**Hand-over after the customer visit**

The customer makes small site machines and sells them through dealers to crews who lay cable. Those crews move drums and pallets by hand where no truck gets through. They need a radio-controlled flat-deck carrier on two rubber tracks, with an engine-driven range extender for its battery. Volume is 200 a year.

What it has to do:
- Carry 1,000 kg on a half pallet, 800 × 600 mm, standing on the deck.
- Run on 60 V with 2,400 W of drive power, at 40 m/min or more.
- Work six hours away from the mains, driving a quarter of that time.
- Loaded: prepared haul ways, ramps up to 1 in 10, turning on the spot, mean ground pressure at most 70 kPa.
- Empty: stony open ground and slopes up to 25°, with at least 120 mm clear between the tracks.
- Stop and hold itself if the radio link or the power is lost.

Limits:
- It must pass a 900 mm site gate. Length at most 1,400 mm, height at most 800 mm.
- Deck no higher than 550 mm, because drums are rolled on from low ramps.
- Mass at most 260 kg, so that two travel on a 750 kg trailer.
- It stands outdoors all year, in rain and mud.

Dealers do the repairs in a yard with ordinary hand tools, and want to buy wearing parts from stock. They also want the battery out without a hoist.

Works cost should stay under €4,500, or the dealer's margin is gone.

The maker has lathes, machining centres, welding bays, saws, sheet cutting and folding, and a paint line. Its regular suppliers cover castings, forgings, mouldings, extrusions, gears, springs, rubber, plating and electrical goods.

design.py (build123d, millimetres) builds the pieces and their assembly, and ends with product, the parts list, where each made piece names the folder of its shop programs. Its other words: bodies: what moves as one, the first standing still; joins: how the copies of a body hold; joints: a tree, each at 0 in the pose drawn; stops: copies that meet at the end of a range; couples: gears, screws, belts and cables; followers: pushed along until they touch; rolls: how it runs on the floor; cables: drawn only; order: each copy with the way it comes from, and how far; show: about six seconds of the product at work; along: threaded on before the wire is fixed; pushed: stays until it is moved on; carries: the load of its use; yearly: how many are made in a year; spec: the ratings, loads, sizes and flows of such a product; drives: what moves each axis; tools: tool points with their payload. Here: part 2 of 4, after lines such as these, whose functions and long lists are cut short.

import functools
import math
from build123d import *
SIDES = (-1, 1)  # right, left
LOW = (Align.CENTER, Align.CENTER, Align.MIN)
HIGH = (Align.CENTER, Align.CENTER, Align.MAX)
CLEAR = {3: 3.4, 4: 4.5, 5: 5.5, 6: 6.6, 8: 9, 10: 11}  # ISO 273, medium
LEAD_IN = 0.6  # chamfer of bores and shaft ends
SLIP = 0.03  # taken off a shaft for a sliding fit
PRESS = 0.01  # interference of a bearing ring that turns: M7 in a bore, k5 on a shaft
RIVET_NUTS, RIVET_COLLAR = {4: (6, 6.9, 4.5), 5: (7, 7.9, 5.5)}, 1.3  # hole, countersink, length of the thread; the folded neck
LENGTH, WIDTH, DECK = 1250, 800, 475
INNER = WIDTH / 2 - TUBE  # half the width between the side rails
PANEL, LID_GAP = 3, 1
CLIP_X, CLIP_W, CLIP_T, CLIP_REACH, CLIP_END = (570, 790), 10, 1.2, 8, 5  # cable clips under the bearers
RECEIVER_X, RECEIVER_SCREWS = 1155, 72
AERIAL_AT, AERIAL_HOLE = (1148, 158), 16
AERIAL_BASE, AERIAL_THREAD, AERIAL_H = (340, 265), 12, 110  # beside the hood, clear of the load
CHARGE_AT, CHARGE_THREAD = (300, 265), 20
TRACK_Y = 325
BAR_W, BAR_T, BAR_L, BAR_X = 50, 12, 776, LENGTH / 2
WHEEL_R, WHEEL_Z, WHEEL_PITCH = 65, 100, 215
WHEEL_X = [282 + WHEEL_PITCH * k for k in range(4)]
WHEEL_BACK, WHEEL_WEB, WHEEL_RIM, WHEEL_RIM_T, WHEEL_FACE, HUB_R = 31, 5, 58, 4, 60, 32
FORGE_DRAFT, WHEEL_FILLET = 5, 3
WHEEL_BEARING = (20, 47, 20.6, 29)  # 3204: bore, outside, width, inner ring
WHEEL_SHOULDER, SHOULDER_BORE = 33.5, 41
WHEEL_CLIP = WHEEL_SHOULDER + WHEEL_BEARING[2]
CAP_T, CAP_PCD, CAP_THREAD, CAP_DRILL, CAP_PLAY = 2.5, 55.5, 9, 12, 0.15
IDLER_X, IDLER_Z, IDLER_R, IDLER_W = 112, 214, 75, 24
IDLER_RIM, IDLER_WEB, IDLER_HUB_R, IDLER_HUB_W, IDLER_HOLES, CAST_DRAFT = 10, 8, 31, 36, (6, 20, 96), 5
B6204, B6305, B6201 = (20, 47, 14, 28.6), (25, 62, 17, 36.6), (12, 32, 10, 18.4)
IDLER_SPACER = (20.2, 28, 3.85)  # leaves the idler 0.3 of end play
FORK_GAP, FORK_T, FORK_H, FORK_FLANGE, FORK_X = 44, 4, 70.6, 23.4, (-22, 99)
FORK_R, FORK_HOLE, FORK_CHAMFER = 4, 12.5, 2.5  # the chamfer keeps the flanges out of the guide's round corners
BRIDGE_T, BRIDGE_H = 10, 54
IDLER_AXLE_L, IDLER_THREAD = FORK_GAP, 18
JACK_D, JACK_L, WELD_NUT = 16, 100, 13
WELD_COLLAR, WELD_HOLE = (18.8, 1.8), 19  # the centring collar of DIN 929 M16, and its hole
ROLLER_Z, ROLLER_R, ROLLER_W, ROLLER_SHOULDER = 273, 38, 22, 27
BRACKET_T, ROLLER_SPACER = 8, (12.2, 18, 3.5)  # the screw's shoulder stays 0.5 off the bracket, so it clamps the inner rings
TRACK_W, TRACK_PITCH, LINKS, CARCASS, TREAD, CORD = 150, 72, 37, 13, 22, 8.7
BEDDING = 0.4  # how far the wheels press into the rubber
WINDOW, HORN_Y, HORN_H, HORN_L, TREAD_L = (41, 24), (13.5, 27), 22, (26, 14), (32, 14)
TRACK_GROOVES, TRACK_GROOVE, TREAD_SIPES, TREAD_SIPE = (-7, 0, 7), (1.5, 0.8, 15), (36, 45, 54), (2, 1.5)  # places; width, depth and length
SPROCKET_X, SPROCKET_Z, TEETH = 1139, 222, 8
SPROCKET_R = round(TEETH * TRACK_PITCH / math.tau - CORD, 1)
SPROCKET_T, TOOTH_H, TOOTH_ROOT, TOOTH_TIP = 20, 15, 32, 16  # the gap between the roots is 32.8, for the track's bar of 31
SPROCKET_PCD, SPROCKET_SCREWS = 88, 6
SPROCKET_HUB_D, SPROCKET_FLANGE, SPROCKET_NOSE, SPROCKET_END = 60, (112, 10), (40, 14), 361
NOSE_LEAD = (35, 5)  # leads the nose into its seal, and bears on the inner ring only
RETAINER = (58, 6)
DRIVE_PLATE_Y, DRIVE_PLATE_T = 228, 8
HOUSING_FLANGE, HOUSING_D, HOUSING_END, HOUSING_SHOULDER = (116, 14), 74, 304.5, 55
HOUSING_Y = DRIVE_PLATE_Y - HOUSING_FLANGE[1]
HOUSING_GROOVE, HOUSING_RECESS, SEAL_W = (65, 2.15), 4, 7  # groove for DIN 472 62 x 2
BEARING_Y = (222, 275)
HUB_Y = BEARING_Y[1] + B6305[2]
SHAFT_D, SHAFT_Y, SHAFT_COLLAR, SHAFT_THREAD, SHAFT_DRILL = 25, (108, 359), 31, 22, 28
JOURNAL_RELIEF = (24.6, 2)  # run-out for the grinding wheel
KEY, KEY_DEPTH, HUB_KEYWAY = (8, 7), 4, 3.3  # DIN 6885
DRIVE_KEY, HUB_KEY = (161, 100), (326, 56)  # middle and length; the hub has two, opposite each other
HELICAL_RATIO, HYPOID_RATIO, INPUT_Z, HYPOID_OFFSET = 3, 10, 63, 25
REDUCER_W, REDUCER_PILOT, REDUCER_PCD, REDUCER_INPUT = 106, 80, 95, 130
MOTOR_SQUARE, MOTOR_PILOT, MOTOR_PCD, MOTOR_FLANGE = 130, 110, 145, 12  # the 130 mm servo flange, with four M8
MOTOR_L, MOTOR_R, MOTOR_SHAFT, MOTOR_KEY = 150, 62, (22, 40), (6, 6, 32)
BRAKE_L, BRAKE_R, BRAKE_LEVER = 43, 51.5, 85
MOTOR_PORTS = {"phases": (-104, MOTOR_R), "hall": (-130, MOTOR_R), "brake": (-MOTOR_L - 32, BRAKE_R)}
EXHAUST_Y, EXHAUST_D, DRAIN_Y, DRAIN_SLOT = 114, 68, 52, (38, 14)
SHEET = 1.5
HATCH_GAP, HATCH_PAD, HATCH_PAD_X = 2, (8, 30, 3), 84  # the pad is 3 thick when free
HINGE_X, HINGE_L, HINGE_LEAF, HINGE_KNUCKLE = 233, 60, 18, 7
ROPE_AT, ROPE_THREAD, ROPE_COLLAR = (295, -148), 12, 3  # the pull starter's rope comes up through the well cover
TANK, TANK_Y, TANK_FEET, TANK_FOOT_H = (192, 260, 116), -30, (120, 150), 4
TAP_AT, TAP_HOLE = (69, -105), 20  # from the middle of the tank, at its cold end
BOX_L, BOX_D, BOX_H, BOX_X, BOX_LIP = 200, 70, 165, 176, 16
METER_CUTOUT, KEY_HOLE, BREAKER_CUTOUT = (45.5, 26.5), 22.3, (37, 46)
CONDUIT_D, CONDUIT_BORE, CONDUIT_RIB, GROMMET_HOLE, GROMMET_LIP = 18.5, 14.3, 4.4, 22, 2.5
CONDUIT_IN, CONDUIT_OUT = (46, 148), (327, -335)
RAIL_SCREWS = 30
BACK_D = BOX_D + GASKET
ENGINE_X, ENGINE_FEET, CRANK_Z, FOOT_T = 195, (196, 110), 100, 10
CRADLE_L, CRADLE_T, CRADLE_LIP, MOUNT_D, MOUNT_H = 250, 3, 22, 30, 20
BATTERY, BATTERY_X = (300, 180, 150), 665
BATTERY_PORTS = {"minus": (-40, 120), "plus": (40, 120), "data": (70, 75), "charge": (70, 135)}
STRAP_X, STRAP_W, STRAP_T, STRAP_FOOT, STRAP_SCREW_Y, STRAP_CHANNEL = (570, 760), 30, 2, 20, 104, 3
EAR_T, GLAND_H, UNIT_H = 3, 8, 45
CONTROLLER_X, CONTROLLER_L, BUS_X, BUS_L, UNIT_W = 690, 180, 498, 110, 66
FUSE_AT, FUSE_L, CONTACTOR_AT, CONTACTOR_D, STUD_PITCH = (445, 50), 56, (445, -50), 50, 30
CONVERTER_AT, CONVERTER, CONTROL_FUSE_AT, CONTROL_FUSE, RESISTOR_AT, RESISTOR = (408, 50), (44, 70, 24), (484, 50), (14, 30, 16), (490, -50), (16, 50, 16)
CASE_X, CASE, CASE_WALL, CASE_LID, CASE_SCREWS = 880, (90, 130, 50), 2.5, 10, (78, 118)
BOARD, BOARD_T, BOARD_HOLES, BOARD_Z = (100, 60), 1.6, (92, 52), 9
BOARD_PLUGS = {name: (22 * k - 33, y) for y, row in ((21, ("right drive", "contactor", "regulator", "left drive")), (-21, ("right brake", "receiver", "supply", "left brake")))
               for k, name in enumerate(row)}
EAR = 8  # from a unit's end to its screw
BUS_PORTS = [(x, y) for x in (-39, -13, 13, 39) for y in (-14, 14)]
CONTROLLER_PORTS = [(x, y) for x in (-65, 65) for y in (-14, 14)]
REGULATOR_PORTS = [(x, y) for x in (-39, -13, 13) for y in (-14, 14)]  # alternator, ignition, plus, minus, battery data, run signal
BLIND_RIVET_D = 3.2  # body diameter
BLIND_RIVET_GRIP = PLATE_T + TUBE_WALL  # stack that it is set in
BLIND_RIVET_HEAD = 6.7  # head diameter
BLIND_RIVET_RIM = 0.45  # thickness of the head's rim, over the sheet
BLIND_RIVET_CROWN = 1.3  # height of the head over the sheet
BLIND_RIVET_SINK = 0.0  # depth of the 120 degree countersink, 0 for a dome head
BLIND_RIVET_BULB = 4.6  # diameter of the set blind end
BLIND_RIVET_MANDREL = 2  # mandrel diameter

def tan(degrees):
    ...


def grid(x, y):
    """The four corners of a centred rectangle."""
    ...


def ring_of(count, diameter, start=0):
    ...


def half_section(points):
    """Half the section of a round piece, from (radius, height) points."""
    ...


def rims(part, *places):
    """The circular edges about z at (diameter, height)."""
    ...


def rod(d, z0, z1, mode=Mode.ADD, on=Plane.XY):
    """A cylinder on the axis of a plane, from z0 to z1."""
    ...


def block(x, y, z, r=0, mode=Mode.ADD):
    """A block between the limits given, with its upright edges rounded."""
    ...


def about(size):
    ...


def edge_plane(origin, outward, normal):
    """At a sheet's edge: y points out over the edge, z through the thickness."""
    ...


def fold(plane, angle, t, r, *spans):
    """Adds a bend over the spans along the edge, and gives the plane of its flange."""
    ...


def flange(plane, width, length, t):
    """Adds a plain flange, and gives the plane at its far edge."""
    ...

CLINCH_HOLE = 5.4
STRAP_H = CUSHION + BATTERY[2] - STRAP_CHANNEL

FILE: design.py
def make_battery_strap():
    t, wide, high = STRAP_T, BATTERY[1], STRAP_H
    with BuildPart() as strap:
        block(about(STRAP_W), about(wide - 2 * t + 1), (high, high + t))
        for s in SIDES:
            plane = fold(edge_plane((0, s * (wide / 2 - t + 0.5), high), (0, s, 0), (0, 0, 1)), -90, t, t, about(STRAP_W))
            plane = flange(plane, STRAP_W, high - 3 * t, t)
            plane = fold(plane, 90, t, t, about(STRAP_W))
            flange(plane, STRAP_W, STRAP_FOOT - t, t)
        with GridLocations(0, 2 * STRAP_SCREW_Y, 1, 2):
            Hole(CLEAR[5] / 2, 2 * t)
    return strap.part


# Running gear

WHEEL_FLOOR = WHEEL_BACK + WHEEL_WEB
RIM_ROOT = WHEEL_R - WHEEL_RIM_T - (WHEEL_RIM - WHEEL_FLOOR) * tan(FORGE_DRAFT)
HUB_ROOT = HUB_R + (WHEEL_FACE - WHEEL_FLOOR) * tan(FORGE_DRAFT)


def make_road_wheel():
    bore = WHEEL_BEARING[1] - PRESS
    with BuildPart() as wheel:
        revolve(half_section([(0, WHEEL_BACK), (WHEEL_R, WHEEL_BACK), (WHEEL_R, WHEEL_RIM), (WHEEL_R - WHEEL_RIM_T, WHEEL_RIM),
                              (RIM_ROOT, WHEEL_FLOOR), (HUB_ROOT, WHEEL_FLOOR), (HUB_R, WHEEL_FACE), (0, WHEEL_FACE)]), Axis.Z)
        fillet(rims(wheel, (2 * RIM_ROOT, WHEEL_FLOOR), (2 * HUB_ROOT, WHEEL_FLOOR)), WHEEL_FILLET)
        rod(SHOULDER_BORE, WHEEL_BACK, WHEEL_FACE, Mode.SUBTRACT)
        rod(bore, WHEEL_SHOULDER, WHEEL_FACE, Mode.SUBTRACT)
        chamfer(rims(wheel, (2 * WHEEL_R, WHEEL_BACK), (2 * WHEEL_R, WHEEL_RIM), (bore, WHEEL_FACE)), LEAD_IN)
        with Locations(*[(x, y, WHEEL_FACE) for x, y in ring_of(3, CAP_PCD)]):
            Hole(4 / 2, CAP_THREAD)  # M4
            Hole(3.3 / 2, CAP_DRILL)
    return wheel.part


CAP_SPIGOT, CAP_TIP = WHEEL_BEARING[1] - 0.1, WHEEL_CLIP + CAP_PLAY


def make_wheel_cap():
    with BuildPart() as cap:
        rod(2 * HUB_R, WHEEL_FACE, WHEEL_FACE + CAP_T)
        rod(CAP_SPIGOT, CAP_TIP, WHEEL_FACE)  # holds the outer ring
        rod(SHOULDER_BORE, CAP_TIP, WHEEL_FACE, Mode.SUBTRACT)
        chamfer(rims(cap, (2 * HUB_R, WHEEL_FACE + CAP_T), (CAP_SPIGOT, CAP_TIP)), LEAD_IN)
        with Locations(*ring_of(3, CAP_PCD)):
            Hole(CLEAR[4] / 2, 2 * WHEEL_FACE)
    return cap.part


IDLER_RIM_ROOT = IDLER_R - IDLER_RIM - (IDLER_W - IDLER_WEB) / 2 * tan(CAST_DRAFT)
IDLER_HUB_ROOT = IDLER_HUB_R + (IDLER_HUB_W - IDLER_WEB) / 2 * tan(CAST_DRAFT)
IDLER_SEAT = IDLER_HUB_W / 2 - B6204[2]


def make_idler():
    count, hole, circle = IDLER_HOLES
    with BuildPart() as idler:
        revolve(half_section([(SHOULDER_BORE / 2, 0), (IDLER_R, 0), (IDLER_R, IDLER_W / 2), (IDLER_R - IDLER_RIM, IDLER_W / 2), (IDLER_RIM_ROOT, IDLER_WEB / 2),
                              (IDLER_HUB_ROOT, IDLER_WEB / 2), (IDLER_HUB_R, IDLER_HUB_W / 2), (SHOULDER_BORE / 2, IDLER_HUB_W / 2)]), Axis.Z)
        fillet(rims(idler, (2 * IDLER_RIM_ROOT, IDLER_WEB / 2), (2 * IDLER_HUB_ROOT, IDLER_WEB / 2)), WHEEL_FILLET)
        rod(B6204[1] - PRESS, IDLER_SEAT, IDLER_HUB_W / 2, Mode.SUBTRACT)
        chamfer(rims(idler, (2 * IDLER_R, IDLER_W / 2), (B6204[1] - PRESS, IDLER_HUB_W / 2)), LEAD_IN)
        mirror(about=Plane.XY)
        with Locations(*ring_of(count, circle)):
            Hole(hole / 2)
    return idler.part


def make_idler_axle():
    d, end = B6204[0] - SLIP, IDLER_AXLE_L / 2
    with BuildPart() as axle:  # the screws clamp the arms against its ends
        rod(d, 0, end)
        rod(12, end - IDLER_THREAD, end, Mode.SUBTRACT)  # M12
        rod(10.2, 0, end, Mode.SUBTRACT)
        chamfer(rims(axle, (d, end)), LEAD_IN)
        mirror(about=Plane.XY)
    return axle.part


def spacer(bore, outside, length):
    with BuildPart() as ring:
        rod(outside, 0, length)
        Hole(bore / 2)
    return ring.part


def make_idler_spacer():
    return spacer(*IDLER_SPACER)


def make_fork_arm(chamfered=True):
    long, flat = FORK_X[1] - FORK_X[0], FORK_H - 2 * (FORK_T + FORK_R)
    with BuildPart() as arm:
        block(FORK_X, about(flat), (0, FORK_T))
        Hole(FORK_HOLE / 2)
        for s in SIDES:
            plane = fold(edge_plane((sum(FORK_X) / 2, s * flat / 2, 0), (0, s, 0), (0, 0, 1)), 90, FORK_T, FORK_R, about(long))
            flange(plane, long, FORK_FLANGE - FORK_T - FORK_R, FORK_T)
        if chamfered:
            tips = arm.edges().filter_by(Axis.X).group_by(Axis.Z)[-1].sort_by(Axis.Y)
            chamfer([tips[0], tips[-1]], FORK_CHAMFER)
    return arm.part


def make_fork_bridge():
    with BuildPart() as bridge:
        Box(BRIDGE_H, FORK_GAP, BRIDGE_T, align=HIGH)
    return bridge.part


ROLLER_SEAT = ROLLER_W / 2 - B6201[2]


def make_carrier_roller():
    with BuildPart() as roller:
        rod(2 * ROLLER_R, 0, ROLLER_W / 2)
        Hole(ROLLER_SHOULDER / 2)
        rod(B6201[1] - PRESS, ROLLER_SEAT, ROLLER_W / 2, Mode.SUBTRACT)
        chamfer(rims(roller, (2 * ROLLER_R, ROLLER_W / 2), (B6201[1] - PRESS, ROLLER_W / 2)), LEAD_IN)
        mirror(about=Plane.XY)
    return roller.part


def make_roller_spacer():
    return spacer(*ROLLER_SPACER)


# Track drive: z is the distance from the middle of the vehicle

COLLAR_Y = (BEARING_Y[0] + B6305[2], BEARING_Y[1])
JOURNALS = ((BEARING_Y[0], COLLAR_Y[0] - JOURNAL_RELIEF[1]), (COLLAR_Y[1] + JOURNAL_RELIEF[1], HUB_Y))
KEYWAYS = ((DRIVE_KEY, 0), (HUB_KEY, 0), (HUB_KEY, 180))


def make_drive_shaft():
    slip = SHAFT_D - SLIP
    with BuildPart() as shaft:
        rod(slip, SHAFT_Y[0], BEARING_Y[0])
        rod(JOURNAL_RELIEF[0], BEARING_Y[0], HUB_Y)
        for journal in JOURNALS:
            rod(SHAFT_D + PRESS, *journal)
        rod(SHAFT_COLLAR, *COLLAR_Y)
        rod(slip, HUB_Y, SHAFT_Y[1])
        chamfer(rims(shaft, *[(slip, z) for z in SHAFT_Y]), LEAD_IN)
        rod(10, SHAFT_Y[1] - SHAFT_THREAD, SHAFT_Y[1], Mode.SUBTRACT)  # M10
        rod(8.5, SHAFT_Y[1] - SHAFT_DRILL, SHAFT_Y[1], Mode.SUBTRACT)
        for (z, long), turn in KEYWAYS:
            with BuildSketch(Plane.YZ.rotated((0, 0, turn)).offset(SHAFT_D / 2 - KEY_DEPTH)):
                with Locations((0, z)):
                    SlotOverall(long, KEY[0], rotation=90)
            extrude(amount=KEY[1], mode=Mode.SUBTRACT)
    return shaft.part


PILOT_BORE, HOUSING_BORE = REDUCER_PILOT + 0.05, B6305[1] + 0.02  # the outer rings stand still, and slide in: H7


def make_bearing_housing():
    bore = HOUSING_BORE
    with BuildPart() as housing:
        rod(HOUSING_FLANGE[0], HOUSING_Y, DRIVE_PLATE_Y)
        rod(HOUSING_D, DRIVE_PLATE_Y, HOUSING_END)
        rod(HOUSING_SHOULDER, HOUSING_Y, HOUSING_END, Mode.SUBTRACT)
        rod(PILOT_BORE, HOUSING_Y, HOUSING_Y + HOUSING_RECESS, Mode.SUBTRACT)  # takes the reducer's pilot
        rod(bore, BEARING_Y[0], HOUSING_END, Mode.SUBTRACT)
        rod(HOUSING_GROOVE[0], HUB_Y, HUB_Y + HOUSING_GROOVE[1], Mode.SUBTRACT)
        chamfer(rims(housing, (HOUSING_D, HOUSING_END), (bore, HOUSING_END), (PILOT_BORE, HOUSING_Y), (HOUSING_FLANGE[0], HOUSING_Y)), LEAD_IN)
        with Locations(*ring_of(4, REDUCER_PCD, 45)):
            Hole(CLEAR[8] / 2, HOUSING_END)
    return housing.part


FLANGE_Y = TRACK_Y + SPROCKET_T / 2


def make_sprocket_hub():
    with BuildPart() as hub:
        rod(SPROCKET_NOSE[0], HUB_Y, HUB_Y + SPROCKET_NOSE[1])
        rod(SPROCKET_HUB_D, HUB_Y + SPROCKET_NOSE[1], SPROCKET_END)
        rod(SPROCKET_FLANGE[0], FLANGE_Y, FLANGE_Y + SPROCKET_FLANGE[1])
        rod(SHAFT_D, HUB_Y, SPROCKET_END, Mode.SUBTRACT)
        with BuildSketch(Plane.XZ):
            Polygon((NOSE_LEAD[0] / 2, HUB_Y), (SPROCKET_NOSE[0] / 2, HUB_Y), (SPROCKET_NOSE[0] / 2, HUB_Y + NOSE_LEAD[1]), align=None)
        revolve(axis=Axis.Z, mode=Mode.SUBTRACT)
        chamfer(rims(hub, (SHAFT_D, HUB_Y), (SPROCKET_HUB_D, HUB_Y + SPROCKET_NOSE[1]), (SPROCKET_HUB_D, SPROCKET_END), (SPROCKET_FLANGE[0], FLANGE_Y + SPROCKET_FLANGE[1])), LEAD_IN)
        block(about(SHAFT_D + 2 * HUB_KEYWAY), about(KEY[0]), (HUB_Y, SPROCKET_END), mode=Mode.SUBTRACT)
        with Locations(*ring_of(SPROCKET_SCREWS, SPROCKET_PCD)):
            Hole(8 / 2, SPROCKET_END)  # M8
    return hub.part


def make_hub_seal():
    """Type AS, with a dust lip. The air side lies on z = 0, and the lips are drawn as they sit on the nose."""
    r, outer = SPROCKET_NOSE[0] / 2, HOUSING_BORE / 2
    with BuildPart() as seal:
        revolve(half_section([(outer - 0.8, 0), (outer, 0.7), (outer, SEAL_W - 0.7), (outer - 0.8, SEAL_W), (outer - 3, SEAL_W), (outer - 3, 2), (r + 2.1, 2), (r + 2.6, 5.6),
                              (r + 1.6, 6.6), (r, 5), (r + 1.4, 1.4), (r, 0.7), (r, 0.3), (r + 1.5, 0)]), Axis.Z)
    return seal.part


def make_sprocket_ring():
    root = math.sqrt(SPROCKET_R**2 - (TOOTH_ROOT / 2) ** 2)
    tip = SPROCKET_R + TOOTH_H
    with BuildSketch() as tooth:
        with BuildLine():
            RadiusArc((root, -TOOTH_ROOT / 2), (tip, -TOOTH_TIP / 2), -TRACK_PITCH / 2)
            Line((tip, -TOOTH_TIP / 2), (tip, TOOTH_TIP / 2))
            RadiusArc((tip, TOOTH_TIP / 2), (root, TOOTH_ROOT / 2), -TRACK_PITCH / 2)
            Line((root, TOOTH_ROOT / 2), (root, -TOOTH_ROOT / 2))
        make_face()
        fillet(tooth.vertices().group_by(Axis.X)[-1], 5)
    with BuildPart() as ring:
        with BuildSketch():
            Circle(SPROCKET_R)
            with PolarLocations(0, TEETH):
                add(tooth.sketch)
            Circle(SPROCKET_HUB_D / 2 + 0.2, mode=Mode.SUBTRACT)
            with Locations(*ring_of(SPROCKET_SCREWS, SPROCKET_PCD)):
                Circle(CLEAR[8] / 2, mode=Mode.SUBTRACT)
        extrude(amount=SPROCKET_T / 2, both=True)
    return ring.part


def make_sprocket_retainer():
    return spacer(CLEAR[10], *RETAINER)


# Rubber track, drawn in the plane x, y with its width along z

LOOP = [(IDLER_X, IDLER_Z, IDLER_R), (WHEEL_X[0], WHEEL_Z, WHEEL_R), (WHEEL_X[-1], WHEEL_Z, WHEEL_R), (SPROCKET_X, SPROCKET_Z, SPROCKET_R), (BAR_X, ROLLER_Z, ROLLER_R)]


def track_line(out):
    """The edges of the closed line that runs so far outside the wheels, counterclockwise."""
    pairs = list(zip(LOOP, LOOP[1:] + LOOP[:1]))
    leave = [math.degrees(math.atan2(b[1] - a[1], b[0] - a[0]) - math.acos((a[2] - b[2]) / math.dist(a[:2], b[:2]))) for a, b in pairs]

    def on(wheel, angle):
        return Vector(wheel[:2]) + Vector(polar(wheel[2] + out, angle))

    edges = []
    for k, (wheel, following) in enumerate(pairs):
        start = leave[k - 1]
        end = start + (leave[k] - start) % 360
        edges += [Edge.make_three_point_arc(on(wheel, start), on(wheel, (start + end) / 2), on(wheel, end)), Edge.make_line(on(wheel, end), on(following, end))]
    return edges


def track_links(shift):
    """A place on the inner face for each link, x along the track and y inward. Shift 0 gives the windows."""
    edges = track_line(CORD)
    pitch = sum(e.length for e in edges) / LINKS
    sprocket = edges[6].position_at(0) - Vector(SPROCKET_X, SPROCKET_Z)
    first = sum(e.length for e in edges[:6]) - math.atan2(sprocket.Y, sprocket.X) * (SPROCKET_R + CORD)
    places = []
    for link in range(LINKS):
        run = (first + (link + shift) * pitch) % (LINKS * pitch)
        for edge in edges:
            if run <= edge.length:
                break
            run -= edge.length
        way = edge.tangent_at(run / edge.length)
        places.append(Location(edge.position_at(run / edge.length), math.degrees(math.atan2(way.Y, way.X))) * Pos(0, CORD))
    return places


def make_track():
    sunk, half = CARCASS - 4, TRACK_W / 2
    bars, bar = track_links(0.5), (TRACK_PITCH - WINDOW[0]) / 2
    with BuildPart() as lug:
        for z, skew, high, fat in ((WINDOW[1] / 2, 8, TREAD, 8), (half - 15, 0, TREAD, 0), (half - 0.5, 0, TREAD - 19, -6)):
            base, top = (TREAD_L[0] + fat) / 2, (TREAD_L[1] + fat + (TREAD - high) * 0.8) / 2
            with BuildSketch(Plane.XY.offset(z + 1 * (skew > 0))):
                Polygon((skew - top, -CARCASS - high), (skew + top, -CARCASS - high), (skew + base, -sunk), (skew - base, -sunk), align=None)
        loft(ruled=True)
        with Locations(*[(0, -CARCASS - TREAD, z) for z in TREAD_SIPES]):
            Box(2 * TREAD_L[0], 2 * TREAD_SIPE[1], TREAD_SIPE[0], mode=Mode.SUBTRACT)
    with BuildPart() as horns:
        with BuildSketch(Plane.XY.offset(HORN_Y[0])):
            Polygon((-HORN_L[0] / 2, -3), (HORN_L[0] / 2, -3), (HORN_L[1] / 2, HORN_H), (-HORN_L[1] / 2, HORN_H), align=None)
        extrude(amount=HORN_Y[1] - HORN_Y[0])
        mirror(about=Plane.XY)
    with BuildPart() as track:  # taut between its wheels
        with BuildSketch():
            add(Face(Wire(track_line(CARCASS)), [Wire(track_line(-BEDDING))]))
        extrude(amount=half, both=True, dir=(0, 0, 1))
        with BuildSketch():  # the cored bars are stiff and all alike; the windows between them close up where the track bends
            for behind, ahead in zip(bars, bars[1:] + bars[:1]):
                Polygon(*[(link * Pos(x, y)).position for link, x, y in ((behind, bar, 4), (behind, bar, -CARCASS - 6), (ahead, -bar, -CARCASS - 6), (ahead, -bar, 4))], align=None)
        extrude(amount=WINDOW[1] / 2, both=True, mode=Mode.SUBTRACT)
        with Locations(*[link * Pos(x, 0, s * half) for link in bars for x in TRACK_GROOVES for s in SIDES]):
            Box(TRACK_GROOVE[0], 2 * TRACK_GROOVE[1], 2 * TRACK_GROOVE[2], mode=Mode.SUBTRACT)
        with Locations(*bars):
            add(horns.part)
        with Locations(*track_links(0.25)):
            add(lug.part)
        with Locations(*track_links(0.75)):
            add(lug.part.mirror(Plane.XY))
    return track.part


# Reducer: the origin is the middle of the hollow output, which lies along y. A helical stage drives the hypoid pinion on the layshaft.

ALONG_Y = Plane((0, 0, 0), x_dir=(1, 0, 0), z_dir=(0, 1, 0))
ALONG_X = Plane.YZ
INPUT_AXIS, LAYSHAFT_AXIS = [Plane((0, 0, z), x_dir=(0, 1, 0), z_dir=(1, 0, 0)) for z in (INPUT_Z, HYPOID_OFFSET)]
HOLLOW_D, OUTPUT_BEARING, OUTPUT_SEAL = 45, (75, 25, 41), (65, 45, 53)
PINION_BEARING, PINION_BEARING_X, LAYSHAFT_BEARING, LAYSHAFT_BEARING_X = (35, 62, 14), (-121, -105), (17, 40, 17.5), -68  # 6007 and 3203
HELICAL_X, HELICAL_D, HYPOID_X, HYPOID_D, CROWN_D = (-84, -69), (18, 56), (-49, -27), 26, 100
REDUCER_THREAD = 14
MOTOR_SCREWS = ring_of(4, MOTOR_PCD, 45)


def make_reducer_case():
    side = REDUCER_W / 2
    with BuildPart() as case:
        with BuildSketch(Plane.XZ):
            with Locations((0, 15)):
                RectangleRounded(140, 174, 26)
            with Locations((-REDUCER_INPUT + 5, 45)):
                RectangleRounded(REDUCER_INPUT - 5, 110, 16, align=(Align.MIN, Align.CENTER))  # round the helical stage
        extrude(amount=side - 17, both=True)
        rod(110, -side, side, on=ALONG_Y)
        rod(REDUCER_PILOT, -side - 3, side + 3, on=ALONG_Y)
        with BuildSketch(INPUT_AXIS.offset(-REDUCER_INPUT)):
            RectangleRounded(MOTOR_SQUARE, MOTOR_SQUARE, 12)
            with Locations(*MOTOR_SCREWS):
                Circle(8 / 2, mode=Mode.SUBTRACT)
        extrude(amount=REDUCER_THREAD)
        with Locations(*[(0, y, -72) for y in (-24, -12, 0, 12, 24)]):
            Box(84, 6, 14, mode=Mode.SUBTRACT)  # cooling ribs
        rod(14, 100, 112, on=Plane((30, 0, 0)))  # breather
        rod(114, -OUTPUT_BEARING[1], OUTPUT_BEARING[1], Mode.SUBTRACT, ALONG_Y)  # oil bath
        rod(OUTPUT_BEARING[0], -OUTPUT_BEARING[2], OUTPUT_BEARING[2], Mode.SUBTRACT, ALONG_Y)
        rod(OUTPUT_SEAL[0], -side - 3, side + 3, Mode.SUBTRACT, ALONG_Y)
        rod(42, -REDUCER_INPUT, LAYSHAFT_BEARING_X, Mode.SUBTRACT, INPUT_AXIS)
        for x in PINION_BEARING_X:
            rod(PINION_BEARING[1], x, x + PINION_BEARING[2], Mode.SUBTRACT, INPUT_AXIS)
        rod(HELICAL_D[1] + 4, HELICAL_X[0] - 2, LAYSHAFT_BEARING_X, Mode.SUBTRACT, LAYSHAFT_AXIS)
        rod(LAYSHAFT_BEARING[1], LAYSHAFT_BEARING_X, LAYSHAFT_BEARING_X + LAYSHAFT_BEARING[2], Mode.SUBTRACT, LAYSHAFT_AXIS)
        rod(HYPOID_D + 6, LAYSHAFT_BEARING_X, HYPOID_X[1], Mode.SUBTRACT, LAYSHAFT_AXIS)
        rod(MOTOR_PILOT + 0.05, -REDUCER_INPUT, -REDUCER_INPUT + 5, Mode.SUBTRACT, INPUT_AXIS)
        for s in SIDES:
            with Locations(ALONG_Y.offset(s * side)):
                with Locations(*ring_of(4, REDUCER_PCD, 45)):
                    Hole(8 / 2, REDUCER_THREAD)
    return case.part


def make_reducer_wheel():
    with BuildPart() as wheel:  # teeth left out
        rod(HOLLOW_D, -REDUCER_W / 2 - 3, REDUCER_W / 2 + 3, on=ALONG_Y)
        rod(52, -OUTPUT_BEARING[1], OUTPUT_BEARING[1], on=ALONG_Y)
        rod(CROWN_D, HYPOID_D / 2 + 1, OUTPUT_BEARING[1] - 1, on=ALONG_Y)
        rod(SHAFT_D, -REDUCER_W, REDUCER_W, Mode.SUBTRACT, ALONG_Y)
        block((0, SHAFT_D / 2 + HUB_KEYWAY), about(2 * REDUCER_W), about(KEY[0]), mode=Mode.SUBTRACT)
    return wheel.part


def make_reducer_layshaft():
    with BuildPart() as shaft:  # teeth left out
        rod(HELICAL_D[1], *HELICAL_X, on=LAYSHAFT_AXIS)
        rod(LAYSHAFT_BEARING[0], HELICAL_X[1], HYPOID_X[0], on=LAYSHAFT_AXIS)
        rod(22, HELICAL_X[1], LAYSHAFT_BEARING_X, on=LAYSHAFT_AXIS)
        rod(22, LAYSHAFT_BEARING_X + LAYSHAFT_BEARING[2], HYPOID_X[0], on=LAYSHAFT_AXIS)
        rod(HYPOID_D, *HYPOID_X, on=LAYSHAFT_AXIS)
    return shaft.part


def make_reducer_pinion():
    (d, long), shoulder = MOTOR_SHAFT, PINION_BEARING_X[1] + PINION_BEARING[2]
    with BuildPart() as pinion:  # teeth left out
        rod(PINION_BEARING[0], -REDUCER_INPUT + 6, shoulder, on=INPUT_AXIS)
        rod(PINION_BEARING[0] + 5, PINION_BEARING_X[0] + PINION_BEARING[2], PINION_BEARING_X[1], on=INPUT_AXIS)  # circlip
        rod(PINION_BEARING[0] + 5, shoulder, HELICAL_X[0] - 2, on=INPUT_AXIS)
        rod(HELICAL_D[0], HELICAL_X[0] - 2, HELICAL_X[1], on=INPUT_AXIS)
        rod(d + SLIP, -REDUCER_INPUT, long + 1 - REDUCER_INPUT, Mode.SUBTRACT, INPUT_AXIS)
        block((-REDUCER_INPUT, long + 1 - REDUCER_INPUT), about(MOTOR_KEY[0]), (INPUT_Z, INPUT_Z + d / 2 + 2.8), mode=Mode.SUBTRACT)
    return pinion.part


def make_reducer_bearing():
    return spacer(HOLLOW_D + 0.06, OUTPUT_BEARING[0], OUTPUT_BEARING[2] - OUTPUT_BEARING[1])  # 6009


def make_reducer_seal():
    outer, wide, lip = OUTPUT_SEAL[0] / 2, OUTPUT_SEAL[2] - OUTPUT_SEAL[1], HOLLOW_D / 2 - 1
    with BuildPart() as seal:  # its lip is drawn into the shaft
        revolve(half_section([(outer, 0), (outer, wide), (lip + 1.6, wide), (lip, 2.5), (lip + 1, 1), (lip + 3, 1), (lip + 3, wide - 2), (outer - 2, wide - 2), (outer - 2, 0)]), Axis.Z)
    return seal.part


def make_pinion_bearing():
    return spacer(PINION_BEARING[0] + 0.06, *PINION_BEARING[1:])


def make_layshaft_bearing():
    return spacer(LAYSHAFT_BEARING[0] + 0.06, *LAYSHAFT_BEARING[1:])


# Brushless motor with brake: the origin is the middle of its flange face, and the shaft points along x

STATOR_X, STATOR_D, MOTOR_BEARING = (-116, -36), 104, (25, 52, 15)  # 6205
MOTOR_BEARING_X = (-17, -MOTOR_L + 2)

def make_motor_housing():
    with BuildPart() as housing:
        with BuildSketch(ALONG_X):
            RectangleRounded(MOTOR_SQUARE, MOTOR_SQUARE, 12)
            with Locations(*MOTOR_SCREWS):
                Circle(CLEAR[8] / 2, mode=Mode.SUBTRACT)
        extrude(amount=-MOTOR_FLANGE)
        rod(MOTOR_PILOT, 0, 4, on=ALONG_X)
        rod(2 * MOTOR_R - 12, -MOTOR_L, 0, on=ALONG_X)
        with BuildSketch(ALONG_X.offset(-MOTOR_FLANGE)):
            with PolarLocations(MOTOR_R - 4, 30, start_angle=6):
                Rectangle(8, 3)  # fins
        extrude(amount=-MOTOR_L + MOTOR_FLANGE + 8)
        for name in ("phases", "hall"):
            rod(22 if name == "phases" else 12, MOTOR_R - 8, MOTOR_R + GLAND_H, on=Plane((MOTOR_PORTS[name][0], 0, 0)))
        rod(STATOR_D, -MOTOR_L + 18, -18, Mode.SUBTRACT, ALONG_X)
        rod(34, -MOTOR_L, 4, Mode.SUBTRACT, ALONG_X)
        for x in MOTOR_BEARING_X:
            rod(MOTOR_BEARING[1], x, x + MOTOR_BEARING[2], Mode.SUBTRACT, ALONG_X)
    return housing.part


def make_motor_stator():
    with BuildPart() as stator:
        with BuildSketch(ALONG_X.offset(STATOR_X[0])):
            Circle(STATOR_D / 2)
            Circle(31, mode=Mode.SUBTRACT)
            with PolarLocations(37, 12):
                Rectangle(14, 3, mode=Mode.SUBTRACT)
        extrude(amount=STATOR_X[1] - STATOR_X[0])
        for x in (STATOR_X[0] - 12, STATOR_X[1]):
            rod(STATOR_D - 10, x, x + 12, on=ALONG_X)  # winding heads
            rod(68, x, x + 12, Mode.SUBTRACT, ALONG_X)
    return stator.part


def make_motor_rotor():
    d, long = MOTOR_SHAFT
    with BuildPart() as rotor:
        rod(d, 0, long, on=ALONG_X)
        rod(MOTOR_BEARING[0], -MOTOR_L, 0, on=ALONG_X)
        rod(30, MOTOR_BEARING_X[1] + MOTOR_BEARING[2], MOTOR_BEARING_X[0], on=ALONG_X)
        rod(61, *STATOR_X, on=ALONG_X)  # magnets
        rod(19, -MOTOR_L - 20, -MOTOR_L, on=ALONG_X)
        block((long - 2 - MOTOR_KEY[2], long - 2), about(MOTOR_KEY[0]), (0, d / 2 + 2.5), 2.9)  # its key
    return rotor.part


def make_motor_bearing():
    return spacer(MOTOR_BEARING[0] + 0.06, *MOTOR_BEARING[1:])


def make_hall_board():
    with BuildPart() as board:
        rod(80, 0, 1.6)
        Hole(18)
        with Locations(*[(x, y, 1.6) for x, y in (polar(26, a) for a in (0, 30, 60))]):
            Box(4, 4, 12, align=LOW)  # three Hall sensors, facing the magnets' ends
    return board.part


def make_brake_body():
    lever = Plane((-MOTOR_L - 16, 0, 0))
    with BuildPart() as body:
        rod(2 * BRAKE_R, -MOTOR_L - BRAKE_L, -MOTOR_L, on=ALONG_X)
        chamfer(body.faces().sort_by(Axis.X)[0].edges(), 2)
        rod(10, BRAKE_R - 3, BRAKE_R + GLAND_H, on=Plane((MOTOR_PORTS["brake"][0], 0, 0)))
        rod(8, BRAKE_R - 3, BRAKE_LEVER, on=lever)  # hand release, for towing; it is drawn fixed
        rod(14, BRAKE_LEVER - 18, BRAKE_LEVER, on=lever)
        rod(34, -MOTOR_L - 24, -MOTOR_L, Mode.SUBTRACT, ALONG_X)
        rod(80, -MOTOR_L - 13.2, -MOTOR_L - 5.8, Mode.SUBTRACT, ALONG_X)
    return body.part


def make_brake_disc():
    with BuildPart() as disc:
        rod(77, -MOTOR_L - 13, -MOTOR_L - 6, on=ALONG_X)
        rod(30, -MOTOR_L - 19, -MOTOR_L - 1, on=ALONG_X)
        rod(19, -MOTOR_L - 20, -MOTOR_L, Mode.SUBTRACT, ALONG_X)
    return disc.part


# Generator set: the origin is the middle of its feet, and the crankshaft lies along y

CRANK = Plane((0, 0, CRANK_Z), x_dir=(1, 0, 0), z_dir=(0, 1, 0))
CRANKCASE_W, ALTERNATOR_Y, HEAD = 140, (70, 165), (100, 112, 280)
ALTERNATOR_PORT, IGNITION_PORT, FUEL_INLET, ROPE_EYE = (92, 120, CRANK_Z), (100, 0, 165), (20, -97, 232), (78, ROPE_AT[1], 150)
TAP_L, TANK_THREAD, HANDLE_H = 18, 9, 34


def make_engine_block():
    with BuildPart() as engine:
        block(about(ENGINE_FEET[0] + 26), about(ENGINE_FEET[1] + 26), (0, FOOT_T), 10)
        with Locations(*grid(*ENGINE_FEET)):
            Hole(CLEAR[8] / 2)
        with BuildSketch(Plane.XZ):
            with Locations((0, 96)):
                RectangleRounded(160, 180, 32)  # crankcase
        extrude(amount=CRANKCASE_W / 2, both=True)
        rod(82, 180, 258)
        with Locations(*[(0, 0, z) for z in range(195, 250, 9)]):
            Box(HEAD[0] - 2, HEAD[1] - 2, 3)  # cooling fins
        block(about(HEAD[0]), about(HEAD[1]), (254, HEAD[2]), 12)
        block(about(72), about(84), (HEAD[2], HEAD[2] + 7), 14)  # rocker cover
        rod(28, 70, IGNITION_PORT[0], on=Plane((0, *IGNITION_PORT[1:]), z_dir=(1, 0, 0)))  # governor, with the plug of ignition, choke and throttle
        rod(130, -50, 50, Mode.SUBTRACT, CRANK)
        rod(30.1, -CRANKCASE_W, CRANKCASE_W, Mode.SUBTRACT, CRANK)
        rod(68, 150, 252, Mode.SUBTRACT)
    return engine.part


def make_engine_crankshaft():
    with BuildPart() as shaft:
        rod(30, -120, ALTERNATOR_Y[1] - 20, on=CRANK)
        rod(104, -49.8, 49.8, on=CRANK)
        rod(106, -14, 14, Mode.SUBTRACT, CRANK)
        rod(32, -14, 14, on=Plane((0, 0, CRANK_Z - 27), x_dir=(1, 0, 0), z_dir=(0, 1, 0)))  # crank pin
        rod(176, -118, -80, on=CRANK)  # flywheel and fan
        rod(96, ALTERNATOR_Y[0] + 20, ALTERNATOR_Y[1] - 25, on=CRANK)  # magnet rotor
    return shaft.part


def make_engine_fan_cover():
    with BuildPart() as cover:
        rod(196, -130, -CRANKCASE_W / 2, on=CRANK)
        rod(150, -165, -130, on=CRANK)  # recoil starter
        fillet(cover.faces().sort_by(Axis.Y)[0].edges(), 10)
        rod(192, -128, -CRANKCASE_W / 2 - 2, Mode.SUBTRACT, CRANK)
        rod(60, -CRANKCASE_W / 2 - 2, -CRANKCASE_W / 2, Mode.SUBTRACT, CRANK)
        with Locations(CRANK.offset(-146)):
            with PolarLocations(44, 12):
                Box(28, 8, 40, mode=Mode.SUBTRACT)  # air inlets
        rod(16, CRANK_Z, ROPE_EYE[2], on=Plane((*ROPE_EYE[:2], 0)))  # the rope's outlet
    return cover.part


def make_alternator():
    with BuildPart() as stator:
        rod(160, *ALTERNATOR_Y, on=CRANK)
        with BuildSketch(CRANK.offset(ALTERNATOR_Y[0] + 10)):
            with PolarLocations(81, 24, start_angle=7.5):
                Rectangle(8, 4)
        extrude(amount=75)
        rod(16, 76, ALTERNATOR_PORT[0], on=Plane((0, *ALTERNATOR_PORT[1:]), z_dir=(1, 0, 0)))
        rod(98, ALTERNATOR_Y[0], ALTERNATOR_Y[1] - 12, Mode.SUBTRACT, CRANK)
    return stator.part


def make_fuel_tank():
    """The origin is the middle of its feet."""
    (long, wide, high), floor = TANK, TANK_FOOT_H
    with BuildPart() as tank:
        block(about(long), about(wide), (floor, floor + high), 30)
        fillet(tank.faces().sort_by(Axis.Z)[-1].edges(), 16)
        block(about(long + 8), about(wide + 8), (floor + high / 2 - 1, floor + high / 2 + 1), 34)  # seam of the two halves
        block(about(long - 4), about(wide - 4), (floor + 1, floor + high - 8), 29, Mode.SUBTRACT)
        rod(56, floor + high, floor + high + 13, on=Plane((0, -TANK_Y, 0)))  # filler cap, under the hatch
        rod(TAP_HOLE - 6, -TAP_L, floor, on=Plane((*TAP_AT, 0)))
        with Locations(*grid(*TANK_FEET)):
            Cylinder(8, TANK_THREAD + 3, align=LOW)
            Hole(6 / 2, TANK_THREAD)  # M6
    return tank.part


def make_starter_handle():
    """The recoil spring draws it onto its guide."""
    with BuildPart() as handle:
        with Locations(Plane((0, 0, HANDLE_H), z_dir=(0, 1, 0))):
            Cylinder(9, 72)
        fillet(handle.edges().filter_by(GeomType.CIRCLE), 4)
        rod(14, 0, HANDLE_H)
        rod(6, 0, HANDLE_H, Mode.SUBTRACT)
    return handle.part


def make_silencer():
    """It hangs low beside the crankcase, far below the tank's bridge."""
    x, (bottom, top), port, tail = -118, (110, 210), 266, 28
    with BuildPart() as silencer:
        block((x - 30, x + 30), (25, 135), (bottom, top), 18)
        with BuildLine() as header:
            FilletPolyline((-HEAD[0] / 2, 30, port), (x, 30, port - 12), (x, 50, top - 10), radius=22)
        with BuildSketch(Plane(header.line @ 0, z_dir=header.line % 0)):
            Circle(11)
        sweep(path=header.line)
        block((-HEAD[0] / 2 - 6, -HEAD[0] / 2), (16, 44), (port - 12, port + 13))  # flange
        block((-HEAD[0] / 2, 0), (0, 60), (top, HEAD[2]), mode=Mode.SUBTRACT)
        with BuildLine() as path:
            FilletPolyline((x, EXHAUST_Y, bottom + 5), (x, EXHAUST_Y, tail), (x - 34, EXHAUST_Y, tail - 10), radius=22)
        with BuildSketch(Plane((x, EXHAUST_Y, bottom + 5))):
            Circle(11)
            Circle(9.5, mode=Mode.SUBTRACT)
        sweep(path=path.line)
    return silencer.part


def make_air_cleaner():
    x, y, z = FUEL_INLET
    with BuildPart() as cleaner:
        rod(96, 190, 287, on=Plane((-102, -80, 0)))
        fillet(cleaner.edges().filter_by(GeomType.CIRCLE), 10)
        block((-100, x + 18), (-92, -64), (254, 278))  # duct and carburettor
        block((x - 12, x + 12), (-64, -HEAD[1] / 2), (256, 276))
        rod(32, z - 8, 254, on=Plane((x, -78, 0)))  # float bowl
        rod(9, y, -78, on=Plane((x, 0, z), z_dir=(0, 1, 0)))
    return cleaner.part


def make_mount_plate():
    with BuildPart() as plate:
        rod(MOUNT_D - 0.6, 0, 2)
        rod(8, -20, 0)  # M8
    return plate.part


def make_mount_rubber():
    with BuildPart() as rubber:
        rod(MOUNT_D, 2, MOUNT_H - 2)
    return rubber.part


# Electrics on the tray


def make_battery():
    long, wide, high = BATTERY
    with BuildPart() as battery:
        Box(long, wide, high, align=LOW)
        with Locations(*[(x - BATTERY_X, 0, high) for x in STRAP_X]):
            Box(STRAP_W + 1, wide, 2 * STRAP_CHANNEL, mode=Mode.SUBTRACT)  # channels for the straps
        fillet(battery.edges().filter_by(Axis.X).group_by(Axis.Z)[-2], 3)
        fillet(battery.edges().filter_by(Axis.Z).group_by(SortBy.LENGTH)[-1], 8)
        for port in BATTERY_PORTS.values():
            rod(16, -long / 2 - GLAND_H, -long / 2, on=Plane((0, *port), z_dir=(1, 0, 0)))
    return battery.part


def cased_unit(long, ports, finned):
    with BuildPart() as unit:
        block(about(long), about(UNIT_W), (0, UNIT_H), 4)
        block(about(long + 4 * EAR), about(24), (0, EAR_T), 4)
        with GridLocations(long + 2 * EAR, 0, 2, 1):
            Hole(CLEAR[5] / 2)
        if finned:
            with Locations(*[(0, s * UNIT_W / 2, z) for s in SIDES for z in range(8, UNIT_H - 3, 6)]):
                Box(long - 12, 10, 3, mode=Mode.SUBTRACT)
        with Locations(*[(x, y, UNIT_H) for x, y in ports]):
            Cylinder(9, GLAND_H, align=LOW)  # keyed sockets
    return unit.part


def make_motor_controller():
    return cased_unit(CONTROLLER_L, CONTROLLER_PORTS, True)


def make_generator_regulator():
    return cased_unit(BUS_L, REGULATOR_PORTS, True)


def make_junction_box():
    return cased_unit(BUS_L, BUS_PORTS, False)


FUSE_H, CONTACTOR_H = 22, 58


def make_main_fuse():
    with BuildPart() as fuse:
        block(about(26), about(FUSE_L), (0, FUSE_H), 3)
        block(about(18), about(FUSE_L + 4 * EAR), (0, EAR_T), 4)
        with GridLocations(0, FUSE_L + 2 * EAR, 1, 2):
            Hole(CLEAR[5] / 2)
        with Locations(*[(0, s * STUD_PITCH / 2, FUSE_H) for s in SIDES]):
            Cylinder(6, GLAND_H, align=LOW)
    return fuse.part


def make_contactor():
    with BuildPart() as contactor:
        rod(CONTACTOR_D, 0, CONTACTOR_H)
        block(about(18), about(CONTACTOR_D + 4 * EAR), (0, EAR_T), 4)
        with GridLocations(0, CONTACTOR_D + 2 * EAR, 1, 2):
            Hole(CLEAR[5] / 2)
        with Locations(*[(0, s * STUD_PITCH / 2, CONTACTOR_H) for s in SIDES], (STUD_PITCH / 2, 0, CONTACTOR_H)):
            Cylinder(6, GLAND_H, align=LOW)  # main studs and coil plug
    return contactor.part


def eared(size, r):
    """A body that lies across the tray, with an ear at each end."""
    wide, long, high = size
    block(about(wide), about(long), (0, high), r)
    block(about(12), about(long + 4 * EAR), (0, EAR_T), 4)
    with GridLocations(0, long + 2 * EAR, 1, 2):
        Hole(CLEAR[5] / 2)


def small_unit(size, ports):
    with BuildPart() as unit:
        eared(size, 3)
        with Locations(*[(0, y, size[2]) for y in ports]):
            Cylinder(5, GLAND_H, align=LOW)  # keyed sockets
    return unit.part


CONVERTER_PORTS, CONTROL_FUSE_PORTS, RESISTOR_PORTS = (-24, -8, 22), (-8, 8), (-18, 18)  # minus, 60 V and 12 V; in and out


def make_converter():
    return small_unit(CONVERTER, CONVERTER_PORTS)


def make_control_fuse():
    return small_unit(CONTROL_FUSE, CONTROL_FUSE_PORTS)


def make_precharge_resistor():
    return small_unit(RESISTOR, RESISTOR_PORTS)


CASE_RIM = CASE[2] - CASE_LID
CASE_INSERTS = ((grid(*CASE_SCREWS), 4, CASE_RIM, 10), (grid(*BOARD_HOLES[::-1]), 3, BOARD_Z, 6))  # places, thread, top and depth


def make_board_case():
    wide, long, _ = CASE
    with BuildPart() as case:
        eared((wide, long, CASE_RIM), 6)
        block(about(wide - 2 * CASE_WALL), about(long - 2 * CASE_WALL), (CASE_WALL, CASE_RIM), 6 - CASE_WALL, Mode.SUBTRACT)
        for places, m, top, deep in CASE_INSERTS:
            with Locations(*[(x, y, top) for x, y in places]):
                Cylinder(1.3 * m, top - CASE_WALL, align=HIGH)
                Hole(m / 2, deep)  # threaded inserts
    return case.part


def make_case_lid():
    """With its seal. A split gland stands over each plug of the board, so that the leads go in with their plugs on."""
    wide, long, high = CASE
    glands = [(-y, x, high) for x, y in BOARD_PLUGS.values()]
    with BuildPart() as lid:
        block(about(wide), about(long), (CASE_RIM, high), 6)
        block(about(wide - 2 * CASE_WALL), about(long - 2 * CASE_WALL), (CASE_RIM, high - CASE_WALL), 6 - CASE_WALL, Mode.SUBTRACT)
        with Locations(*[(x, y, high) for x, y in grid(*CASE_SCREWS)]):
            Cylinder(5.2, CASE_LID, align=HIGH)
            Hole(CLEAR[4] / 2)
        with Locations(*glands):
            Cylinder(9, GLAND_H, align=LOW)
            Hole(7.2 / 2)
    return lid.part


FITTING_L, FITTING_NUT = 20, 5


def panel_fitting(d, collar):
    """Its threaded neck passes through the deck."""
    rod(d + 8, 0, collar)
    rod(d, -FITTING_L, 0)


def make_rope_guide():
    with BuildPart() as guide:
        panel_fitting(ROPE_THREAD, ROPE_COLLAR)
        Hole(6 / 2)
        fillet(rims(guide, (6, ROPE_COLLAR), (6, -FITTING_L)), 2)
    return guide.part


def make_aerial():
    with BuildPart() as aerial:
        panel_fitting(AERIAL_THREAD, 10)
        Cone(6, 4, AERIAL_H, align=LOW)
        fillet(aerial.faces().sort_by(Axis.Z)[-1].edges(), 3)
    return aerial.part


def make_charge_socket():
    """With its cap on."""
    with BuildPart() as socket:
        panel_fitting(CHARGE_THREAD, 3)
        rod(CHARGE_THREAD + 4, 3, 18)
        fillet(socket.faces().sort_by(Axis.Z)[-1].edges(), 3)
    return socket.part


RECEIVER = (44, 100, 32)


def make_receiver():
    with BuildPart() as receiver:
        block(about(RECEIVER[0]), about(RECEIVER[1]), (-RECEIVER[2], 0), 5)
        with GridLocations(0, RECEIVER_SCREWS, 1, 2):
            Hole(6 / 2, 12)
        rod(12, -RECEIVER[0] / 2 - GLAND_H, 0, on=Plane((0, 0, -RECEIVER[2] / 2), z_dir=(1, 0, 0)))
        rod(8, 0, RECEIVER[1] / 2 + GLAND_H, on=Plane((0, 0, -RECEIVER[2] * 0.75), z_dir=(0, 1, 0)))
    return receiver.part


# Fittings of the control box: the panel's face is z = 0, and y is up

BREAKER_PIVOT, BREAKER_TERMINAL, BREAKER_H, RAIL_DEPTH = (-9, 4), -40, 81, 7.5


def make_meter():
    long, high = METER_CUTOUT
    with BuildPart() as meter:
        block(about(48), about(29), (0, 2.5), 1)
        block(about(38), about(20), (1.7, 2.5), mode=Mode.SUBTRACT)  # window
        block(about(long - 0.3), about(high - 0.3), (-19, 0))
        with BuildSketch(Plane.XZ):
            Polygon((-long / 2 - 0.5, -SHEET), (-long / 2 + 0.2, -8), (long / 2 - 0.2, -8), (long / 2 + 0.5, -SHEET), align=None)  # catches
        extrude(amount=5, both=True)
    return meter.part


def make_key_switch():
    with BuildPart() as switch:
        rod(34, 0, 2)
        rod(31, 2, 18)
        fillet(rims(switch, (31, 18)), 3)
        rod(22, -14, 0)  # M22 x 1.5
        rod(20, -36, -14)
        rod(14.1, -8, 18, Mode.SUBTRACT)
        rod(17.2, -8, -3.8, Mode.SUBTRACT)
    return switch.part


def make_key_switch_nut():
    with BuildPart() as nut:
        with BuildSketch(Plane.XY.offset(-SHEET)):
            RegularPolygon(14, 6, major_radius=False)
            Circle(11, mode=Mode.SUBTRACT)
        extrude(amount=-5)
    return nut.part


KEY_EYE, RING_R, RING_WIRE, RING_AT = 48, 10, 1.6, (-8, -6)


def make_ignition_key():
    with BuildPart() as key:
        rod(14, -7.9, 18.5)  # barrel
        rod(17, -7.9, -3.9)
        with BuildSketch(Plane.XZ) as bow:
            Polygon((-6, 18.5), (6, 18.5), (13, 26), (13, 36), (4, KEY_EYE - 3), (-4, KEY_EYE - 3), (-13, 36), (-13, 26), align=None)
            with Locations((0, KEY_EYE)):
                Circle(5.2)
                Circle(2.8, mode=Mode.SUBTRACT)
        extrude(amount=1.5, both=True)
    return key.part


def make_key_ring():
    with BuildPart() as ring:
        Torus(RING_R, RING_WIRE / 2)
    return ring.part


def make_key_cap():
    """The origin is the middle of its eye."""
    with BuildPart() as cap:
        with Locations((0, -20, 0)):
            Cylinder(17.5, 11)
        fillet(cap.faces().sort_by(Axis.Z)[-1].edges(), 3)
        block(about(8), (-35, -5), (5, 8), 3)  # grip
        rod(31.2, -5.5, 2, Mode.SUBTRACT, Plane((0, -20, 0)))
        rod(8, -1.5, 1.5, on=ALONG_X)
        rod(4, -1.5, 1.5, Mode.SUBTRACT, ALONG_X)
    return cap.part


def make_breaker():
    lips = -BACK_D + RAIL_DEPTH
    with BuildPart() as breaker:
        block(about(36), about(BREAKER_H), (lips - 3.5, -12))
        block(about(36), about(45), (-12, 8))
        block(about(0.6), about(45), (7, 8), mode=Mode.SUBTRACT)  # seam between the poles
        block(about(36), about(35.2), (lips - 1.1, lips + 0.1), mode=Mode.SUBTRACT)  # for a 35 mm rail, EN 60715
        block(about(36), about(27.4), (lips - 3.5, lips), mode=Mode.SUBTRACT)
        for s in SIDES:
            rod(14, s * 9 - 4.1, s * 9 + 4.1, Mode.SUBTRACT, Plane((0, *BREAKER_PIVOT), z_dir=(1, 0, 0)))
            block((s * 9 - 4.1, s * 9 + 4.1), (BREAKER_PIVOT[0] - 9, BREAKER_PIVOT[0] + 9), (BREAKER_PIVOT[1], 8), mode=Mode.SUBTRACT)
            for end in SIDES:
                rod(8, BREAKER_H / 2 - 8, BREAKER_H / 2, Mode.SUBTRACT, Plane((s * 9, 0, BREAKER_TERMINAL), z_dir=(0, end, 0)))
        rod(3.1, -16, 16, Mode.SUBTRACT, Plane((0, *BREAKER_PIVOT), z_dir=(1, 0, 0)))
    return breaker.part


def make_breaker_handle():
    """The origin is its pivot, and it points along z."""
    with BuildPart() as handle:
        rod(3, -15.9, 15.9, on=ALONG_X)
        for s in SIDES:
            rod(13, s * 9 - 4, s * 9 + 4, on=ALONG_X)
            block((s * 9 - 4, s * 9 + 4), about(4), (0, 13))
        block(about(34), about(6), (12, 18), 1.5)
    return handle.part


def make_din_rail():
    with BuildPart() as rail:  # EN 60715
        block(about(48), about(27), (0, RAIL_DEPTH))
        block(about(48), about(35), (RAIL_DEPTH - 1, RAIL_DEPTH))
        block(about(48), about(25), (1, RAIL_DEPTH), mode=Mode.SUBTRACT)
        with GridLocations(RAIL_SCREWS, 0, 2, 1):
            Hole(CLEAR[4] / 2)
    return rail.part


def make_cable_clip(d):
    """The origin is the foot of its screw hole, and the cable runs along x on the side of y."""
    r = d / 2 + CLIP_T
    with BuildPart() as clip:
        loop = Plane((0, CLIP_REACH + d / 2, r), z_dir=(1, 0, 0))
        rod(2 * r, *about(CLIP_W), on=loop)
        block(about(CLIP_W), (-CLIP_END, CLIP_REACH + d / 2), (0, 2 * CLIP_T))
        rod(d, *about(CLIP_W), Mode.SUBTRACT, loop)
        Hole(4.4 / 2)
    return clip.part


CONDUIT_START = Vector(BOX_X + BOX_L / 2 - 8, CONDUIT_IN[0] - INNER, DECK + CONDUIT_IN[1])
CONDUIT_BENDS = [(320, -313, 631), (358, -313, 635), (388, -316, 614), (393, -322, 580), (372, -328, 550), (343, -333, 525)]


@functools.cache
def conduit_planes():
    """Sections along the conduit, half a rib apart."""
    start, end = CONDUIT_START + (16, 0, 0), Vector(*CONDUIT_OUT, DECK + 6)
    path = Wire([Edge.make_line(CONDUIT_START, start), Edge.make_spline([start, *map(Vector, CONDUIT_BENDS), end], [Vector(1, 0, 0), Vector(0, 0, -1)]), Edge.make_line(end, end - (0, 0, 18))])
    count = 2 * round(path.length / CONDUIT_RIB)
    ways = [path.tangent_at(k / count) for k in range(count + 1)]
    return [Plane(path.position_at(k / count), x_dir=Vector(0, 1, 0) - way * way.Y, z_dir=way) for k, way in enumerate(ways)]


def make_conduit():
    planes = conduit_planes()
    with BuildPart() as conduit:
        for k, plane in enumerate(planes):
            with BuildSketch(plane):
                Circle(CONDUIT_D / 2 - 1.1 * (k % 2))
        loft(ruled=True)
        for plane in (planes[0].offset(-1), *planes[2:-2:2], planes[-1].offset(1)):
            with BuildSketch(plane):
                Circle(CONDUIT_BORE / 2)
        loft(ruled=True, mode=Mode.SUBTRACT)
    return conduit.part


def grommet(hole, bore, panel):
    with BuildPart() as ring:
        rod(hole + 6, 0, GROMMET_LIP)
        rod(hole + 4, -panel - 2, -panel)
        fillet(ring.edges().group_by(Axis.Z)[-1], 1.5)
        rod(hole, -panel, 0)
        if bore:
            Hole(bore / 2)
    return ring.part


def make_deck_grommet():
    return grommet(GROMMET_HOLE, CONDUIT_D - 0.4, PANEL)


def make_box_grommet():
    return grommet(GROMMET_HOLE, CONDUIT_D - 0.4, SHEET)


def make_aerial_grommet():
    """Blanks the spare hole in the load area."""
    return grommet(AERIAL_HOLE, 0, PANEL)


def hinge_leaf(way, knuckles):
    """Weld-on hinge: the pin lies along y, and the leaves lie on z = 0."""
    pin = Plane((0, 0, HINGE_KNUCKLE / 2), x_dir=(1, 0, 0), z_dir=(0, 1, 0))
    with BuildPart() as leaf:
        block(sorted((way * (HINGE_KNUCKLE / 2 + 0.3), way * HINGE_LEAF)), about(HINGE_L), (0, HATCH_GAP))
        for k in knuckles:
            span = (HINGE_L * (k / 5 - 0.5) + 0.1 * (k > 0), HINGE_L * (k / 5 - 0.3) - 0.1 * (k < 4))
            rod(HINGE_KNUCKLE, *span, on=pin)
            block(sorted((0, way * HINGE_KNUCKLE)), span, (0, HATCH_GAP))
        rod(3 if way > 0 else 3.06, *about(HINGE_L), Mode.ADD if way > 0 else Mode.SUBTRACT, pin)
    return leaf.part


def make_hinge_fixed_leaf():
    return hinge_leaf(1, (0, 2, 4))


def make_hinge_moving_leaf():
    return hinge_leaf(-1, (1, 3))


# Standard parts


def make_cap_screw(d, length):
    head = {6: 10, 8: 13, 10: 16, 12: 18}[d]
    with BuildPart() as screw:  # ISO 4762
        rod(head, 0, d)
        rod(d, -length, 0)
        chamfer(rims(screw, (head, d), (d, -length)), 0.6)
        with BuildSketch(Plane.XY.offset(d)):
            RegularPolygon({6: 5, 8: 6, 10: 8, 12: 10}[d] / 2, 6, major_radius=False)
        extrude(amount=-0.55 * d, mode=Mode.SUBTRACT)
    return screw.part


def make_pan_screw(d, length):
    head, high = {3: (5.6, 2.4), 4: (8, 3.1), 5: (9.5, 3.7), 6: (12, 4.6)}[d]
    with BuildPart() as screw:  # ISO 7045
        rod(head, 0, high)
        fillet(rims(screw, (head, high)), 0.55 * high)
        rod(d, -length, 0)
        with Locations((0, 0, high)):
            Box(0.45 * head, 0.16 * d, high, mode=Mode.SUBTRACT)
            Box(0.16 * d, 0.45 * head, high, mode=Mode.SUBTRACT)
    return screw.part


def make_button_screw(d, length):
    head, high = 1.9 * d, 0.55 * d
    with BuildPart() as screw:  # ISO 7380
        revolve(half_section([(0, -length), (d / 2, -length), (d / 2, 0), (head / 2, 0), (head / 2, 0.15 * high), (0.38 * head, 0.65 * high), (0.22 * head, high), (0, high)]), Axis.Z)
        with BuildSketch(Plane.XY.offset(high)):
            RegularPolygon(0.31 * d, 6, major_radius=False)
        extrude(amount=-0.6 * high, mode=Mode.SUBTRACT)
    return screw.part


def hexagon(flats, high):
    with BuildSketch() as outline:
        RegularPolygon(flats / 2, 6, major_radius=False)
    extrude(outline.sketch, amount=high)


def make_hex_bolt(d, length):
    with BuildPart() as bolt:  # ISO 4017
        hexagon(*{8: (13, 5.3), 16: (24, 10)}[d])
        rod(d, -length, 0)
        chamfer(rims(bolt, (d, -length)), LEAD_IN)
    return bolt.part


def make_nut(d, flats, high, collar=0):
    with BuildPart() as nut:
        hexagon(flats, high)
        if collar:
            rod(0.9 * flats, high, high + collar)
        Hole(d / 2)
    return nut.part


def make_weld_nut():
    d, high = WELD_COLLAR
    with BuildPart() as nut:  # DIN 929
        add(make_nut(JACK_D, 24, WELD_NUT))
        rod(d, -high, 0)
        rod(JACK_D + 1, -high, 0, Mode.SUBTRACT)
    return nut.part


def make_shoulder_screw():
    with BuildPart() as screw:  # ISO 7379, 12 x 25
        rod(18, 0, 9)
        rod(B6201[0], -25, 0)
        rod(10, -41, -25)
        with BuildSketch(Plane.XY.offset(9)):
            RegularPolygon(3, 6, major_radius=False)
        extrude(amount=-5, mode=Mode.SUBTRACT)
    return screw.part


def make_washer(bore, outside, thick):
    return spacer(bore, outside, thick)


def make_spring_washer(bore, outside, thick):
    with BuildPart() as washer:  # DIN 127 B, pressed flat
        rod(outside, 0, thick)
        Hole(bore / 2)
        with Locations(Location((outside / 2, 0, thick / 2), (30, 0, 0))):
            Box(outside / 2, 0.5, 4 * thick, mode=Mode.SUBTRACT)
    return washer.part


def make_clinch_nut():
    with BuildPart() as nut:
        rod(7.9, 0, 2)
        rod(CLINCH_HOLE, -0.9, 0)
        Hole(2)
    return nut.part


def make_rivet_nut(m, grip):
    """As set: the head lies flush at z = 0, and the neck has folded against the back of the sheet."""
    hole, head, thread = RIVET_NUTS[m]
    r, collar, neck, back = hole / 2 - 0.05, 0.675 * hole, m / 2 + 0.3, -grip - RIVET_COLLAR
    with BuildPart() as nut:
        revolve(half_section([(neck, 0), (head / 2, 0), (r, r - head / 2), (r, -grip), (collar, -grip), (collar, back), (r, back), (r, back - thread),
                              (m / 2, back - thread), (m / 2, back), (neck, back)]), Axis.Z)
    return nut.part


def make_blind_rivet_body():
    bore, back = BLIND_RIVET_MANDREL / 2, -BLIND_RIVET_GRIP
    with BuildPart() as body:
        with BuildSketch(Plane.XZ):
            with BuildLine():
                Polyline((BLIND_RIVET_HEAD / 2, BLIND_RIVET_RIM), (BLIND_RIVET_HEAD / 2, 0), (BLIND_RIVET_D / 2, -BLIND_RIVET_SINK), (BLIND_RIVET_D / 2, back))
                Spline((BLIND_RIVET_D / 2, back), (BLIND_RIVET_BULB / 2, back - 0.4 * BLIND_RIVET_D), (0.54 * BLIND_RIVET_D, back - BLIND_RIVET_D), tangents=((1, 0), (-0.2, -1)))  # swollen by the mandrel
                Polyline((0.54 * BLIND_RIVET_D, back - BLIND_RIVET_D), (bore, back - BLIND_RIVET_D), (bore, BLIND_RIVET_CROWN))
                ThreePointArc((bore, BLIND_RIVET_CROWN), (0.32 * BLIND_RIVET_HEAD, BLIND_RIVET_RIM + 0.72 * (BLIND_RIVET_CROWN - BLIND_RIVET_RIM)), (BLIND_RIVET_HEAD / 2, BLIND_RIVET_RIM))
            make_face()
        revolve(axis=Axis.Z)
    return body.part
